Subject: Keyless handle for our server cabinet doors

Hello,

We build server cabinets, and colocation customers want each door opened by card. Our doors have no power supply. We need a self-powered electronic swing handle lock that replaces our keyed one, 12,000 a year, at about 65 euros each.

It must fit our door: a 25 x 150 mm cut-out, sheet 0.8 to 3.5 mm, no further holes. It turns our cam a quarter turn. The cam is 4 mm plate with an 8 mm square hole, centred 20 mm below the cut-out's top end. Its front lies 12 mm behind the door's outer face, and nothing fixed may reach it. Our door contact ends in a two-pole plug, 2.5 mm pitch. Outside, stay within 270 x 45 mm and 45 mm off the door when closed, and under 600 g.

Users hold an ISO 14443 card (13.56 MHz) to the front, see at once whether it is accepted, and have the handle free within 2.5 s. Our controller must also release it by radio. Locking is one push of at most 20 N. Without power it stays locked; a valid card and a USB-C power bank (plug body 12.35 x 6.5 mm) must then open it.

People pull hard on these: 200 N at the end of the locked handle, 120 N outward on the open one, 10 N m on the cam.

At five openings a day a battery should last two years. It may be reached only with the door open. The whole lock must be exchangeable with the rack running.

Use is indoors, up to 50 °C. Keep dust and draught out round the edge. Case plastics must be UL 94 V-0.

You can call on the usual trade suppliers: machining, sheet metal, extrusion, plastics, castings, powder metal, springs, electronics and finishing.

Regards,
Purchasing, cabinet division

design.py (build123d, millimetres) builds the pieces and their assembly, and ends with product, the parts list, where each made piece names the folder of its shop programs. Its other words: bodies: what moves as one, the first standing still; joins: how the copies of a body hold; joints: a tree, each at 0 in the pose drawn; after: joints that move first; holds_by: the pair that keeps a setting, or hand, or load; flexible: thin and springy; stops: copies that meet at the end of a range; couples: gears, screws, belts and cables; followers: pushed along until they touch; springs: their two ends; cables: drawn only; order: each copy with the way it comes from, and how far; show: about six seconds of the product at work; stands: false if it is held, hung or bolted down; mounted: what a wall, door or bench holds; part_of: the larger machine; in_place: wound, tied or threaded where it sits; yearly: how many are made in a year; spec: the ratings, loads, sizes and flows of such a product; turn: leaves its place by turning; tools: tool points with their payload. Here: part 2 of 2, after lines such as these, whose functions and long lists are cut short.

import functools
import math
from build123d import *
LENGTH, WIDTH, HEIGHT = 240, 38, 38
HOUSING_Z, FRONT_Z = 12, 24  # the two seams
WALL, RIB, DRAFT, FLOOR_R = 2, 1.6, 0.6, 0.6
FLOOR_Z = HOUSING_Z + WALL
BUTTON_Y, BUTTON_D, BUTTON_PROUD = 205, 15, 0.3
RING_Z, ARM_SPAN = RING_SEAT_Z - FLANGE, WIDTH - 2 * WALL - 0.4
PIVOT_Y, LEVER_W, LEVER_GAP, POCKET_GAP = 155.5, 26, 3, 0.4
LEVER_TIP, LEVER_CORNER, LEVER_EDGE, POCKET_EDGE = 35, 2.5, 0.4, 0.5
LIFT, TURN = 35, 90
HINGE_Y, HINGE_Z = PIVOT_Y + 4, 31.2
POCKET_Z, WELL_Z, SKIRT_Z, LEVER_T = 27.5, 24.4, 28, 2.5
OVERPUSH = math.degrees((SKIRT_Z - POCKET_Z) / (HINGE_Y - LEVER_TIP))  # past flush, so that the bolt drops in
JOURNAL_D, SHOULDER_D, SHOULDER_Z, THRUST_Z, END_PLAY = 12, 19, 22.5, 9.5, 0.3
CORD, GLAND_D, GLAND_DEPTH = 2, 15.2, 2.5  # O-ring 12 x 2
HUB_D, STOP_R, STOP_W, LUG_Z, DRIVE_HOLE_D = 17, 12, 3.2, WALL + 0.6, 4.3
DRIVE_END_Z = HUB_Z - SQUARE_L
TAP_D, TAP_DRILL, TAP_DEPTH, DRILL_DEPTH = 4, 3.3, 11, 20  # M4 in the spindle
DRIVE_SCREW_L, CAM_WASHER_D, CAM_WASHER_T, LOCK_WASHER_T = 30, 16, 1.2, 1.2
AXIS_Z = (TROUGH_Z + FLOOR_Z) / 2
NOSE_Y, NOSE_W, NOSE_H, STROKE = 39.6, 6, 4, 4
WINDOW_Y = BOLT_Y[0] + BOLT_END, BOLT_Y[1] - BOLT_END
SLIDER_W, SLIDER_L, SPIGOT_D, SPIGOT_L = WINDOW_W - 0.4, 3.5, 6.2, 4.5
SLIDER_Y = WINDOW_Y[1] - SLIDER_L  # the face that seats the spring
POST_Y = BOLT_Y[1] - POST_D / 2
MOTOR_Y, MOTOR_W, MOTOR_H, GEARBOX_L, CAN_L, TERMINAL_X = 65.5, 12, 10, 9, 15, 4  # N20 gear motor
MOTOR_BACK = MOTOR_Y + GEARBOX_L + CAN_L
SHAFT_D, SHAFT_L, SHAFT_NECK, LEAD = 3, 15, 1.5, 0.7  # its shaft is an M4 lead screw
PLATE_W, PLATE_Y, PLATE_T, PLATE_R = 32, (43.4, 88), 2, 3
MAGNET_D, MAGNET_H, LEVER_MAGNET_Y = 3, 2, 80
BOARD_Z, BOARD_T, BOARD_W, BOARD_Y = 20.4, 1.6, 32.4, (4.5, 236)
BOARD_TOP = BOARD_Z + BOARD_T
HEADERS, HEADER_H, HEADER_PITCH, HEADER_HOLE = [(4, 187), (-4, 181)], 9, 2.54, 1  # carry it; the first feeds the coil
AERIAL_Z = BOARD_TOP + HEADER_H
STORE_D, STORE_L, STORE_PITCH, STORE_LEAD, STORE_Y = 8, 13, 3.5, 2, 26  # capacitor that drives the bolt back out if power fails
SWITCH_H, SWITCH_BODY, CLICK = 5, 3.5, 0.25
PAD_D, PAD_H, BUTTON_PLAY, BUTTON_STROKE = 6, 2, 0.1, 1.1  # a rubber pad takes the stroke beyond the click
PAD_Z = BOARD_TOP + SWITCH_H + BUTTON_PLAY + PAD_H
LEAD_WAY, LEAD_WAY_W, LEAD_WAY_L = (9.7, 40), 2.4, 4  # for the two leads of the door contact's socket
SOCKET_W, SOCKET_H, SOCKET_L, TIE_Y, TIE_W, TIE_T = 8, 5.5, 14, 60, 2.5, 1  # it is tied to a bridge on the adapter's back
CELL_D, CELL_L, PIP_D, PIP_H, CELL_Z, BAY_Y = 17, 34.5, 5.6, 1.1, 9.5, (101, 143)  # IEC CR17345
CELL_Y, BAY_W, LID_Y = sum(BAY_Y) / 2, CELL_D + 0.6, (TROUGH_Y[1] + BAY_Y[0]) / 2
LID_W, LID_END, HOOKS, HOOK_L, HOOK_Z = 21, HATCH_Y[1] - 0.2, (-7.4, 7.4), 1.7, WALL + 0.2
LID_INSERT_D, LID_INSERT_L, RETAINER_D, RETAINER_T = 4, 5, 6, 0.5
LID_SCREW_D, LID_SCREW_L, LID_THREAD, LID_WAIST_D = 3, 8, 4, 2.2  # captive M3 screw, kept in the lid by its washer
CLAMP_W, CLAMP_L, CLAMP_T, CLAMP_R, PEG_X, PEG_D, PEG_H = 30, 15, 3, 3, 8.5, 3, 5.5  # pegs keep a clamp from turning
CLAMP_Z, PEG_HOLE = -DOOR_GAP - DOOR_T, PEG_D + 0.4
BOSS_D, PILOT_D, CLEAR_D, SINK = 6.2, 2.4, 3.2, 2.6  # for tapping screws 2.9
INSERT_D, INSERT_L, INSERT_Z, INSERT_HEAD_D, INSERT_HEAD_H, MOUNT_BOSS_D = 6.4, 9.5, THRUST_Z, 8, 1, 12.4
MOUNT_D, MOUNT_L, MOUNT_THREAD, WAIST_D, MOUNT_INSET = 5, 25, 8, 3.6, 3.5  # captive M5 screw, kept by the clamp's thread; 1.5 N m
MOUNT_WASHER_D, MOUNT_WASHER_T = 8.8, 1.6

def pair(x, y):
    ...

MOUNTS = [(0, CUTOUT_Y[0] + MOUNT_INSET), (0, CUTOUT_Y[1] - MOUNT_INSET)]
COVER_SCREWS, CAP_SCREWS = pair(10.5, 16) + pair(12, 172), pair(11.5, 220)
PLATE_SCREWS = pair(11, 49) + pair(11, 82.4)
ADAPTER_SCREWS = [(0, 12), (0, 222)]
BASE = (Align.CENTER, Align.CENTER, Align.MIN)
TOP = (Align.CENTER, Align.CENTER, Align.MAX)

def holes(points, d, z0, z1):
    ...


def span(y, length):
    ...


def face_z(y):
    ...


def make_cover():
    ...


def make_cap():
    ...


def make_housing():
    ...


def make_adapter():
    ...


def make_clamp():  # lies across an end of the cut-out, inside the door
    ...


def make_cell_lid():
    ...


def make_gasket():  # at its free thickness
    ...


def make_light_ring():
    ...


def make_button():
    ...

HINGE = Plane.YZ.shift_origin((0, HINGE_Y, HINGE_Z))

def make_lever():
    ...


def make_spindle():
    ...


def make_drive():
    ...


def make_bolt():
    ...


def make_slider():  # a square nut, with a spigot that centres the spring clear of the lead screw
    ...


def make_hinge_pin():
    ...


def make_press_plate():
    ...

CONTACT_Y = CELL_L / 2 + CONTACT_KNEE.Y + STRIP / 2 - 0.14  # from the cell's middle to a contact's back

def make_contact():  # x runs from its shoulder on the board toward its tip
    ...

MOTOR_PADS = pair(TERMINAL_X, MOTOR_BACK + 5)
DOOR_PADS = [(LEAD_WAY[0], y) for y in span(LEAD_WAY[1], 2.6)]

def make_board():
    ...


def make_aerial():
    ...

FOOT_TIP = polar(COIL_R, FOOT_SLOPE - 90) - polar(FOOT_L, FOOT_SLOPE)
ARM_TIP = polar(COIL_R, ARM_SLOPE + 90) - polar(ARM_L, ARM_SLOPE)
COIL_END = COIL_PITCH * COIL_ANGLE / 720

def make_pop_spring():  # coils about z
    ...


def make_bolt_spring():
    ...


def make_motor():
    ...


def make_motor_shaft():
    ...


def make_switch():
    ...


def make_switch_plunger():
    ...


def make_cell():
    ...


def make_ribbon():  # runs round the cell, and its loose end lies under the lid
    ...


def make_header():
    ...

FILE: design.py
def make_store():  # lies on the board, which presses its sleeve a little flat
    with BuildPart() as store:
        with Locations((0, 0, STORE_D / 2 - 0.05)):
            Cylinder(STORE_D / 2, STORE_L, rotation=(0, 90, 0))
        split(bisect_by=Plane.XY, keep=Keep.TOP)
        for y in span(0, STORE_PITCH):  # leads, bent down into the board
            with Locations((STORE_L / 2 - 0.5, y, STORE_D / 2)):
                Box(STORE_LEAD + 0.8, 0.6, 0.6, align=(Align.MIN, Align.CENTER, Align.CENTER))
            with Locations((STORE_L / 2 + STORE_LEAD, y, -2.5)):
                Box(0.6, 0.6, STORE_D / 2 + 2.8, align=BASE)
    return store.part

def make_socket():  # its mouth looks toward +z
    with BuildPart() as socket:
        Box(SOCKET_W, SOCKET_H, SOCKET_L)
        with Locations((0, 0, SOCKET_L / 2)):
            Box(SOCKET_W - 1.6, SOCKET_H - 1.6, SOCKET_L / 2, align=TOP, mode=Mode.SUBTRACT)
        with Locations(pair(1.25, 0)):
            Box(0.6, 0.6, SOCKET_L - 4)
    return socket.part


def make_cable_tie():  # drawn tight round bridge and socket
    with BuildPart() as tie:
        with BuildSketch():
            RectangleRounded(SOCKET_W + 2 * TIE_T, RIB + SOCKET_H + 2 * TIE_T, TIE_T)
            Rectangle(SOCKET_W, RIB + SOCKET_H, mode=Mode.SUBTRACT)
        extrude(amount=TIE_W / 2, both=True)
        with Locations((-SOCKET_W / 2, -1.5)):
            Box(3.8, 4.5, 4.5, align=(Align.MAX, Align.CENTER, Align.CENTER))
    return tie.part


def make_o_ring():  # round, as before the gland squeezes it by a fifth
    with BuildPart() as ring:
        Torus((JOURNAL_D + CORD) / 2, CORD / 2)
    return ring.part


def make_magnet():
    with BuildPart() as magnet:
        Cylinder(MAGNET_D / 2, MAGNET_H, align=BASE)
        chamfer(magnet.edges().filter_by(GeomType.CIRCLE), 0.15)
    return magnet.part


def make_insert():  # drawn at its hole's size: the knurl, 7.1 across, melts into the boss
    with BuildPart() as insert:
        Cylinder(INSERT_D / 2, INSERT_L, align=TOP)
        Cylinder(INSERT_HEAD_D / 2, INSERT_HEAD_H, align=TOP)
        holes([(0, 0)], MOUNT_D, -INSERT_L, 0)
    return insert.part


def make_lid_insert():  # drawn at its hole's size too
    with BuildPart() as insert:
        Cylinder(LID_INSERT_D / 2, LID_INSERT_L, align=TOP)
        holes([(0, 0)], LID_SCREW_D, -LID_INSERT_L, 0)
    return insert.part


def make_ring(outer, bore, height):
    with BuildPart() as ring:
        Cylinder(outer / 2, height, align=BASE)
        holes([(0, 0)], bore, 0, height)
    return ring.part


def make_screw(d, length, head_d, head_h, point, tip_d):
    """A pan head screw with a cross recess."""
    with BuildPart() as screw:
        with BuildSketch(Plane.XZ):
            with BuildLine():
                Polyline((0.31 * head_d, head_h), (0, head_h), (0, -length), (tip_d / 2, -length), (d / 2, point - length), (d / 2, 0), (head_d / 2, 0), (head_d / 2, 0.45 * head_h))
                TangentArc((head_d / 2, 0.45 * head_h), (0.31 * head_d, head_h), tangent=(0, 1))
            make_face()
        revolve(axis=Axis.Z)
        with BuildSketch(Plane.XY.offset(head_h)):
            Rectangle(d, d / 5)
            Rectangle(d / 5, d)
        extrude(amount=-0.6 * head_h, mode=Mode.SUBTRACT)
    return screw.part


def make_drive_screw():
    with BuildPart() as screw:
        with BuildSketch(Plane.XZ):
            with BuildLine():
                Polyline((1.6, 2.2), (0, 2.2), (0, -DRIVE_SCREW_L), (TAP_D / 2 - 0.4, -DRIVE_SCREW_L), (TAP_D / 2, 0.4 - DRIVE_SCREW_L), (TAP_D / 2, 0), (3.8, 0), (3.8, 0.4))
                RadiusArc((3.8, 0.4), (1.6, 2.2), -4.5)
            make_face()
        revolve(axis=Axis.Z)
        with BuildSketch(Plane.XY.offset(2.2)):
            RegularPolygon(1.25, 6, major_radius=False)
        extrude(amount=-1.4, mode=Mode.SUBTRACT)
    return screw.part


def make_lock_washer(outer, d, height):
    with BuildPart() as washer:
        add(make_ring(outer, d + 0.1, height))
        Box(outer, 0.4, height, align=(Align.MIN, Align.CENTER, Align.MIN), mode=Mode.SUBTRACT)
    return washer.part


def make_pad():
    with BuildPart() as pad:
        Cone(PAD_D / 2 - 0.5, PAD_D / 2, PAD_H, align=TOP)
    return pad.part


def make_captive_screw(d, length, head_d, head_h, thread, waist_d):
    with BuildPart() as screw:
        add(make_screw(d, length, head_d, head_h, 0.12 * d, 0.76 * d))
        with BuildSketch():
            Circle(d)
            Circle(waist_d / 2, mode=Mode.SUBTRACT)
        extrude(amount=thread - length, mode=Mode.SUBTRACT)
    return screw.part


# On the door, the handle's face looks toward -x
DOOR = Plane(origin=(0, 0, 0), x_dir=(0, -1, 0), z_dir=(-1, 0, 0)).location
BACK, DOWN = Rot(X=180), Rot(X=90)  # turn a piece's z toward the door, or down the handle


def place(x=0, y=0, z=0):
    return DOOR * Pos(x, y, z)


def at(x, y, z):
    return [-z, -x, y]


if __name__ == "__main__":
    short_screw, long_screw = (make_screw(2.9, length, 5.5, 2.4, 2.3, 0.6) for length in (9.5, 19))
    mounting_screw = make_captive_screw(MOUNT_D, MOUNT_L, 9.5, 2.8, MOUNT_THREAD, WAIST_D)
    clamp, mounting_washer = make_clamp(), make_lock_washer(MOUNT_WASHER_D, MOUNT_D, MOUNT_WASHER_T)
    contact, magnet, insert, header = make_contact(), make_magnet(), make_insert(), make_header()
    assembly = Compound(children=[
        place() * make_housing(),  # Housing-1
        place() * make_adapter(),  # Adapter plate-1
        place() * make_cover(),  # Front cover-1
        place() * make_cap(),  # Top cap-1
        place() * make_light_ring(),  # Light ring-1
        place() * make_button(),  # Button-1
        place() * make_lever(),  # Lever-1
        place() * make_spindle(),  # Spindle-1
        place() * make_drive(),  # Drive-1
        place() * make_bolt(),  # Latch bolt-1
        place() * make_cell_lid(),  # Cell lid-1
        place() * make_gasket(),  # Door gasket-1
        place(z=FLOOR_Z) * make_press_plate(),  # Press plate-1
        place(z=BOARD_Z) * make_board(),  # Circuit board-1
        place(z=AERIAL_Z) * make_aerial(),  # Aerial board-1
        *[place(x, y, BOARD_TOP) * header for x, y in HEADERS],  # Header

        place(0, STORE_Y, BOARD_TOP) * make_store(),  # Store capacitor-1
        place(0, SLIDER_Y, AXIS_Z) * DOWN * make_slider(),  # Slider-1
        place(0, MOTOR_Y, AXIS_Z) * DOWN * make_motor(),  # Gear motor-1
        place(0, MOTOR_Y, AXIS_Z) * DOWN * make_motor_shaft(),  # Motor shaft-1
        place(0, SLIDER_Y, AXIS_Z) * DOWN * make_bolt_spring(),  # Coupling spring-1
        DOOR * HINGE.location * make_pop_spring(),  # Pop-out spring-1
        DOOR * HINGE.location * make_hinge_pin(),  # Hinge pin-1
        place(0, PIVOT_Y, SHOULDER_Z - GLAND_DEPTH / 2) * make_o_ring(),  # O-ring-1
        place(0, BUTTON_Y, BOARD_TOP) * Rot(Z=90) * make_switch(),  # Switch-1
        place(0, BUTTON_Y, BOARD_TOP) * make_switch_plunger(),  # Switch plunger-1

        place(0, BUTTON_Y, PAD_Z) * make_pad(),  # Button pad-1
        place(0, CELL_Y - CELL_L / 2, CELL_Z) * Rot(X=-90) * make_cell(),  # Cell-1
        place(0, CELL_Y) * make_ribbon(),  # Pull ribbon-1
        *[DOOR * Plane((0, CELL_Y + side * CONTACT_Y, BOARD_Z), (0, 0, -1), (0, -side, 0)).location * contact for side in (1, -1)],  # Cell contact
        place(0, LEVER_MAGNET_Y, SKIRT_Z) * magnet,  # Magnet-1
        place(0, POST_Y, BOARD_Z - 0.6 - MAGNET_H) * magnet,  # Magnet-2
        place(0, TIE_Y, -RIB - SOCKET_H / 2) * Rot(X=-90) * make_socket(),  # Door contact socket-1
        place(0, TIE_Y, -(RIB + SOCKET_H) / 2) * DOWN * make_cable_tie(),  # Cable tie-1
        *[place(x, y, INSERT_Z + INSERT_L) * insert for x, y in MOUNTS],  # Insert
        *[place(x, y, CLAMP_Z) * BACK * clamp for x, y in MOUNTS],  # Door clamp
        *[place(x, y, CLAMP_Z - CLAMP_T) * BACK * mounting_washer for x, y in MOUNTS],  # Mounting washer
        *[place(x, y, CLAMP_Z - CLAMP_T - MOUNT_WASHER_T) * BACK * mounting_screw for x, y in MOUNTS],  # Mounting screw
        place(0, PIVOT_Y, DRIVE_END_Z) * BACK * make_ring(CAM_WASHER_D, DRIVE_HOLE_D, CAM_WASHER_T),  # Cam washer-1
        place(0, PIVOT_Y, DRIVE_END_Z - CAM_WASHER_T) * BACK * make_lock_washer(7, TAP_D, LOCK_WASHER_T),  # Lock washer-1
        place(0, PIVOT_Y, DRIVE_END_Z - CAM_WASHER_T - LOCK_WASHER_T) * BACK * make_drive_screw(),  # Drive screw-1
        *[place(x, y, HOUSING_Z) * BACK * long_screw for x, y in COVER_SCREWS + CAP_SCREWS],  # Case screw
        *[place(x, y, FLOOR_Z + PLATE_T) * short_screw for x, y in PLATE_SCREWS],  # Plate screw
        *[place(x, y, SINK) * BACK * short_screw for x, y in ADAPTER_SCREWS],  # Adapter screw
        place(0, LID_Y, WALL) * BACK * make_lid_insert(),  # Lid insert-1
        place(0, LID_Y) * make_ring(RETAINER_D, LID_WAIST_D - 0.1, RETAINER_T),  # Retaining washer-1
        place(0, LID_Y, -RIB) * BACK * make_captive_screw(LID_SCREW_D, LID_SCREW_L, 5.6, 2.4, LID_THREAD, LID_WAIST_D),  # Lid screw-1
    ])


def copies(name, count):
    return [f"{name}-{k + 1}" for k in range(count)]


def made(folder, material, finish, **more):
    return {"folder": folder, "material": material, "finish": finish, **more}


def put(names, way, travel=40, **more):
    """One step for each copy, coming from that way in the handle's axes."""
    return [{"put": [name], "from": at(*way), "travel": travel, **more} for name in ([names] if isinstance(names, str) else names)]


def male(d, pitch, z0, z1):
    return [{"male": True, "d": d, "pitch": pitch, "from": [0, 0, z0], "to": [0, 0, z1]}]


def lead(colour, *stations):
    return {"d": 0.9, "finish": f"{colour} plastic", "through": [["frame", at(*point), at(*way)] for point, way in stations]}


SHELL, BLACK, SILVER = "PA6-GF30 V0", "#454545 plastic", "#d2d3d6 paint"
MOTOR, SWITCH = "micro metal gear motor N20, 3 V, 300 rpm, with lead screw shaft M4 x 15", "tactile switch 6 x 6 x 5, surface mount, 3.5 N"
FRONT, REAR, UP, BELOW, SIDE = (0, 0, 1), (0, 0, -1), (0, 1, 0), (0, -1, 0), (1, 0, 0)
RELEASE = 360 * STROKE / LEAD
HINGE_AT = Vector(0, HINGE_Y, HINGE_Z)
LOOP_Y, LOOP_Z, SOCKET_Z = MOTOR_Y + GEARBOX_L, (FLOOR_Z + PLATE_T + BOARD_Z) / 2, -RIB - SOCKET_H / 2

product = {
    "name": "Battery RFID swing handle lock",
    "yearly": 12000,
    "pieces": {
        "Housing": made("housing", SHELL, BLACK),
        "Adapter plate": made("adapter", SHELL, BLACK),
        "Front cover": made("cover", SHELL, BLACK),
        "Top cap": made("cap", SHELL, BLACK),
        "Cell lid": made("cell_lid", SHELL, BLACK),
        "Light ring": made("light_ring", "PC", "clear"),
        "Button": made("button", "PC-ABS", BLACK),
        "Lever": made("lever", "zinc", SILVER),
        "Spindle": made("spindle", "alloy steel 42CrMo4", SILVER),  # hardened: a hand's full pull on the raised lever would bend a zinc head
        "Drive": made("drive", "sintered steel", "blackened steel"),
        "Latch bolt": made("bolt", "zinc", "nickel"),
        "Hinge pin": made("hinge_pin", "case-hardening steel 16MnCr5", "blackened steel"),
        "Slider": made("slider", "acetal (POM)", "white plastic", threads=[{"male": False, "d": TAP_D, "pitch": LEAD, "from": [0, 0, SPIGOT_L], "to": [0, 0, -SLIDER_L]}]),
        "Door clamp": made("clamp", "mild steel S235", "zinc steel"),
        "Press plate": made("press_plate", "stainless steel 304", "stainless steel"),
        "Cell contact": made("contact", "stainless spring steel 301", "nickel", flexible=True),
        "Coupling spring": made("bolt_spring", "stainless spring steel 301", "stainless steel"),
        "Pop-out spring": made("pop_spring", "stainless spring steel 301", "stainless steel", flexible=True),
        "Door gasket": made("gasket", "foam", "black foam"),
        "Circuit board": made("board", "FR4", "green"),
        "Aerial board": made("aerial", "FR4", "green"),
        "Header": {"bought": "board stacker pin header 1x2, 2.54 mm pitch, 9 mm stack", "material": "brass pins in PBT", "finish": "black plastic", "grams": 0.2},
        "Store capacitor": {"bought": "double-layer capacitor 1 F, 2.7 V, 8 x 13, radial leads at 3.5 mm pitch", "material": "aluminium can with filling", "finish": "black plastic", "grams": 1},
        "Gear motor": {"bought": MOTOR, "material": "steel", "finish": "zinc steel", "grams": 8.5},
        "Motor shaft": {"bought": MOTOR, "material": "steel", "finish": "steel", "grams": 1.9, "threads": male(TAP_D, LEAD, SHAFT_NECK, SHAFT_L)},
        "Switch": {"bought": SWITCH, "material": "pa6", "finish": "black plastic", "grams": 0.25},
        "Switch plunger": {"bought": SWITCH, "material": "pom", "finish": "grey plastic", "grams": 0.03},
        "Cell": {"bought": "lithium cell CR123A, 3 V, 1.5 Ah", "material": "nickel steel can with filling", "finish": "steel", "grams": 17},
        "Pull ribbon": {"bought": "battery pull ribbon 12 x 0.15, self-adhesive at one end", "material": "polyester fabric", "finish": "red fabric", "grams": 0.1, "flexible": True},
        "Door contact socket": {"bought": "two-pole wire-to-wire socket, 2.5 mm pitch, with crimp contacts", "material": "PA6", "finish": "black plastic", "grams": 0.6},
        "Cable tie": {"bought": "cable tie 2.5 x 100, nylon, 80 N", "material": "PA6", "finish": "white plastic", "grams": 0.1, "flexible": True},
        "O-ring": {"bought": "ORING 12x2", "material": "rubber NBR"},
        "Button pad": {"bought": "FOOT 6x2"},
        "Magnet": {"bought": "MAGNET 3x2"},
        "Insert": {"bought": "headed heat-set insert M5, 9.5 long, for a hole of 6.4", "material": "brass", "finish": "brass", "grams": 1.4,
                   "threads": [{"male": False, "d": MOUNT_D, "pitch": 0.8, "from": [0, 0, 0], "to": [0, 0, -INSERT_L]}]},
        "Mounting screw": {"bought": "captive low pan head screw M5x25 with waisted shank", "material": "steel", "finish": "zinc steel", "grams": 4,
                           "threads": male(MOUNT_D, 0.8, MOUNT_THREAD - MOUNT_L, -MOUNT_L)},
        "Mounting washer": {"bought": "spring lock washer M5, DIN 7980, square section, 5.1 x 8.8 x 1.6", "material": "spring steel", "finish": "zinc steel", "grams": 0.5},
        "Drive screw": {"bought": "ISO7380 M4x30"},
        "Cam washer": {"bought": "large or penny washer M4, 16 x 1.2, zinc steel", "material": "mild steel", "finish": "zinc steel", "grams": 1.8},
        "Lock washer": {"bought": "spring lock washer M4, DIN 7980, square section, 4.1 x 7 x 1.2", "material": "spring steel", "finish": "zinc steel", "grams": 0.2},
        "Case screw": {"bought": "TAPPING 2.9x19"},
        "Plate screw": {"bought": "TAPPING 2.9x9.5"},
        "Adapter screw": {"bought": "TAPPING 2.9x9.5"},
        "Lid insert": {"bought": "INSERT M3x5"},
        "Lid screw": {"bought": "captive pan head screw M3x8 with waisted shank", "material": "steel", "finish": "zinc steel", "grams": 0.7,
                      "threads": male(LID_SCREW_D, 0.5, LID_THREAD - LID_SCREW_L, -LID_SCREW_L)},
        "Retaining washer": {"bought": "push-on retaining washer for M3, 6 x 0.5", "material": "PA6", "finish": "white plastic", "grams": 0.02, "flexible": True},
    },
    "bodies": {
        "frame": ["Housing-1"],
        "spindle": ["Spindle-1", "Drive-1", "Cam washer-1", "Lock washer-1", "Drive screw-1", "Hinge pin-1", "Pop-out spring-1"],
        "lever": ["Lever-1", "Magnet-1"],
        "lead screw": ["Motor shaft-1"],
        "slider": ["Slider-1", "Coupling spring-1"],
        "bolt": ["Latch bolt-1", "Magnet-2"],
        "button": ["Button-1", "Button pad-1"],
        "plunger": ["Switch plunger-1"],
    },
    "joins": [
        ["Hinge pin-1", "Spindle-1", "press"],
        ["Button pad-1", "Button-1", "glue"],
        ["Magnet-1", "Lever-1", "glue"],
        ["Magnet-2", "Latch bolt-1", "glue"],
        ["Door gasket-1", "Adapter plate-1", "glue"],
        ["Switch-1", "Circuit board-1", "solder"],
        ["Store capacitor-1", "Circuit board-1", "solder"],
        *[[name, "Circuit board-1", "solder"] for name in copies("Cell contact", 2)],
        *[[name, board, "solder"] for name in copies("Header", 2) for board in ("Circuit board-1", "Aerial board-1")],
        ["Pull ribbon-1", "Adapter plate-1", "glue"],
        ["Cable tie-1", "Adapter plate-1", "tie"],
        ["Cable tie-1", "Door contact socket-1", "tie"],
        *[[name, "Housing-1", "press"] for name in [*copies("Insert", 2), "Lid insert-1"]],  # knurled, and set with heat
        ["Retaining washer-1", "Lid screw-1", "press"],  # pushed over the thread, it grips the waist lightly and slides along it
    ],
    "joints": [
        {"name": "press", "type": "slide", "on": "frame", "moves": "button", "at": at(0, BUTTON_Y, RING_Z), "axis": at(*REAR), "range": [0, BUTTON_STROKE]},
        {"name": "click", "type": "slide", "on": "frame", "moves": "plunger", "at": at(0, BUTTON_Y, BOARD_TOP + SWITCH_H), "axis": at(*REAR), "range": [0, CLICK]},
        # The bolt's sensor stops the motor 0.3 short of each end; only a fault runs it to a stop
        {"name": "motor", "type": "hinge", "on": "frame", "moves": "lead screw", "at": at(0, MOTOR_Y, AXIS_Z), "axis": at(*BELOW), "range": [0, RELEASE]},
        {"name": "draw", "type": "slide", "on": "frame", "moves": "slider", "at": at(0, SLIDER_Y, AXIS_Z), "axis": at(*UP), "range": [0, STROKE]},
        {"name": "latch", "type": "slide", "on": "slider", "moves": "bolt", "at": at(0, SLIDER_Y, AXIS_Z), "axis": at(*UP), "range": [0, STROKE]},
        # The O-ring's drag and the door's cam or rods keep the turned lever where the hand leaves it
        {"name": "turn", "type": "hinge", "on": "frame", "moves": "spindle", "at": at(0, PIVOT_Y, WELL_Z), "axis": at(*FRONT), "range": [0, TURN], "after": {"motor": RELEASE, "lift": LIFT}, "holds_by": "hand"},
        {"name": "lift", "type": "hinge", "on": "spindle", "moves": "lever", "at": at(*HINGE_AT), "axis": at(-1, 0, 0), "range": [-OVERPUSH, LIFT], "after": {"motor": RELEASE}, "holds_by": ["Latch bolt-1", "Lever-1"]},
    ],
    "stops": [
        {"joint": "lift", "at": -OVERPUSH, "between": ["Lever-1", "Front cover-1"]},
        {"joint": "lift", "at": LIFT, "between": ["Lever-1", "Spindle-1"]},
        {"joint": "turn", "at": 0, "between": ["Drive-1", "Housing-1"]},
        {"joint": "turn", "at": TURN, "between": ["Drive-1", "Housing-1"]},
        {"joint": "draw", "at": 0, "between": ["Slider-1", "Housing-1"]},
        {"joint": "draw", "at": STROKE, "between": ["Latch bolt-1", "Housing-1"]},
        {"joint": "latch", "at": 0, "between": ["Latch bolt-1", "Slider-1"]},
        {"joint": "latch", "at": STROKE, "between": ["Latch bolt-1", "Housing-1"]},
        {"joint": "press", "at": 0, "between": ["Button-1", "Light ring-1"]},
        {"joint": "press", "at": BUTTON_STROKE, "between": ["Button-1", "Circuit board-1"]},
    ],
    "couples": [{"follows": "draw", "drive": "motor", "ratio": LEAD / 360, "between": ["Slider-1", "Motor shaft-1"]}],
    "followers": [{"joint": "click", "between": ["Switch plunger-1", "Button pad-1"], "toward": -1}],
    "springs": [
        {"copy": "Coupling spring-1", "from": ["slider", at(0, SLIDER_Y, AXIS_Z)], "to": ["bolt", at(0, WINDOW_Y[0], AXIS_Z)]},
        {"copy": "Pop-out spring-1", "from": ["spindle", at(*HINGE_AT + (-COIL_END, FOOT_TIP.X, FOOT_TIP.Y))], "to": ["lever", at(*HINGE_AT + (COIL_END, ARM_TIP.X, ARM_TIP.Y))]},
    ],
    "cables": [
        # The motor's leads lie in a loop, long enough to solder them with the board beside the housing
        *[lead(colour, ((x, MOTOR_BACK + 2, AXIS_Z + 0.9), FRONT), ((x / 2, PLATE_Y[1] - 3, LOOP_Z), BELOW), ((x, LOOP_Y, LOOP_Z), (math.copysign(1, x), 0, 0)),
               ((1.5 * x, PLATE_Y[1], LOOP_Z), UP), ((x, y, BOARD_Z), FRONT)) for (x, y), colour in zip(MOTOR_PADS, ("red", "black"))],
        *[lead("grey", ((x, y, BOARD_Z), REAR), ((x, LEAD_WAY[1] + side * 0.6, HOUSING_Z), REAR), ((x, LEAD_WAY[1] + side * 0.6, 0), REAR),
               ((side * -1.25, TIE_Y - SOCKET_L / 2, SOCKET_Z), UP)) for (x, y), side in zip(DOOR_PADS, (-1, 1))],
    ],
    "order": [
        {"put": ["Housing-1"]},
        *put(copies("Insert", 2), FRONT),
        *put("Lid insert-1", REAR),
        {"group": "actuator", "steps": [{"put": ["Gear motor-1", "Motor shaft-1"]}, *put(["Slider-1", "Coupling spring-1"], BELOW), *put(["Latch bolt-1", "Magnet-2"], FRONT)]},
        *put(["@actuator", "Press plate-1", *copies("Plate screw", 4)], FRONT),
        {"group": "electronics", "steps": [{"put": ["Circuit board-1"]}, {"put": ["Switch-1", "Switch plunger-1"], "from": at(*FRONT), "travel": 20},
                                           *put(copies("Cell contact", 2), REAR), *put(["Store capacitor-1", *copies("Header", 2), "Aerial board-1"], FRONT)]},
        {"group": "key", "steps": [{"put": ["Button-1"]}, *put("Button pad-1", REAR)]},
        *put(["@electronics", "@key", "Light ring-1", "Front cover-1", "Top cap-1"], FRONT),
        *put(copies("Case screw", 6), REAR),
        *put("O-ring-1", FRONT),
        {"group": "handle", "steps": [{"put": ["Lever-1"]}, *put("Magnet-1", REAR), *put("Pop-out spring-1", UP), *put("Spindle-1", UP), *put("Hinge pin-1", SIDE)]},
        *put("@handle", FRONT, aside={name: at(0, STROKE, 0) for name in ("Latch bolt-1", "Magnet-2")}),
        *put(["Drive-1", "Adapter plate-1", *copies("Adapter screw", 2), "Door gasket-1", "Door contact socket-1"], REAR),
        {"put": ["Cable tie-1"], "in_place": "tied"},
        # The ribbon is stuck to the adapter beforehand and takes its shape from the cell; the lid comes with its screw and washer
        *put(["Cell-1", "Retaining washer-1"], REAR),
        {"put": ["Pull ribbon-1"], "in_place": "wound"},
        {"put": ["Cell lid-1"], "path": [at(0, -HOOK_L, 0), at(0, 0, -20)]},
        # The clamps go on once the handle is in the door, and then the door's cam, under its washer
        *put(["Lid screw-1", *copies("Door clamp", 2), *copies("Mounting washer", 2), *copies("Mounting screw", 2), "Cam washer-1", "Lock washer-1", "Drive screw-1"], REAR),
    ],
    "show": [
        {"move": {"press": BUTTON_STROKE}, "seconds": 0.3},
        {"move": {"press": 0}, "light": True, "seconds": 0.3},
        {"move": {"motor": RELEASE}, "seconds": 1},
        {"move": {"lift": LIFT}, "seconds": 0.6},
        {"move": {"turn": TURN}, "seconds": 1.2},
        {"move": {"turn": 0}, "seconds": 1.2},
        {"move": {"lift": 0}, "seconds": 0.7},
        {"move": {"motor": 0}, "light": False, "seconds": 0.8},
    ],
    "stands": False,
    "mounted": ["Adapter plate-1", *copies("Door clamp", 2)],  # the door's sheet lies between them, and is left out
    "part_of": "server cabinet door",
    "spec": {
        "size": [LENGTH, WIDTH, None],
        "volts": 3,
        "watts": 1,  # while the motor starts; half of it when running
        "ip": 20,  # the USB socket and the catch's slot have no seals
        "mates": [["Insert-1", "M5"]],
        # A door contact is unplugged first, and the cam is turned along the cut-out
        "swap": {"pull": at(*FRONT), "grip": "Housing-1", "tools": True, "undo": copies("Mounting screw", 2)},
        "work": [{"drive": "motor", "by": "motor", "out": "draw", "travel": STROKE, "newtons": 12, "rated": 10}],
        "loads": [{"on": "Lever-1", "newtons": 250, "way": at(*FRONT), "at": at(0, LEVER_TIP + 5, face_z(LEVER_TIP + 5))}, {"joint": "lift", "newtons": 150}, {"joint": "turn", "newton_metres": 12}],
    },
}
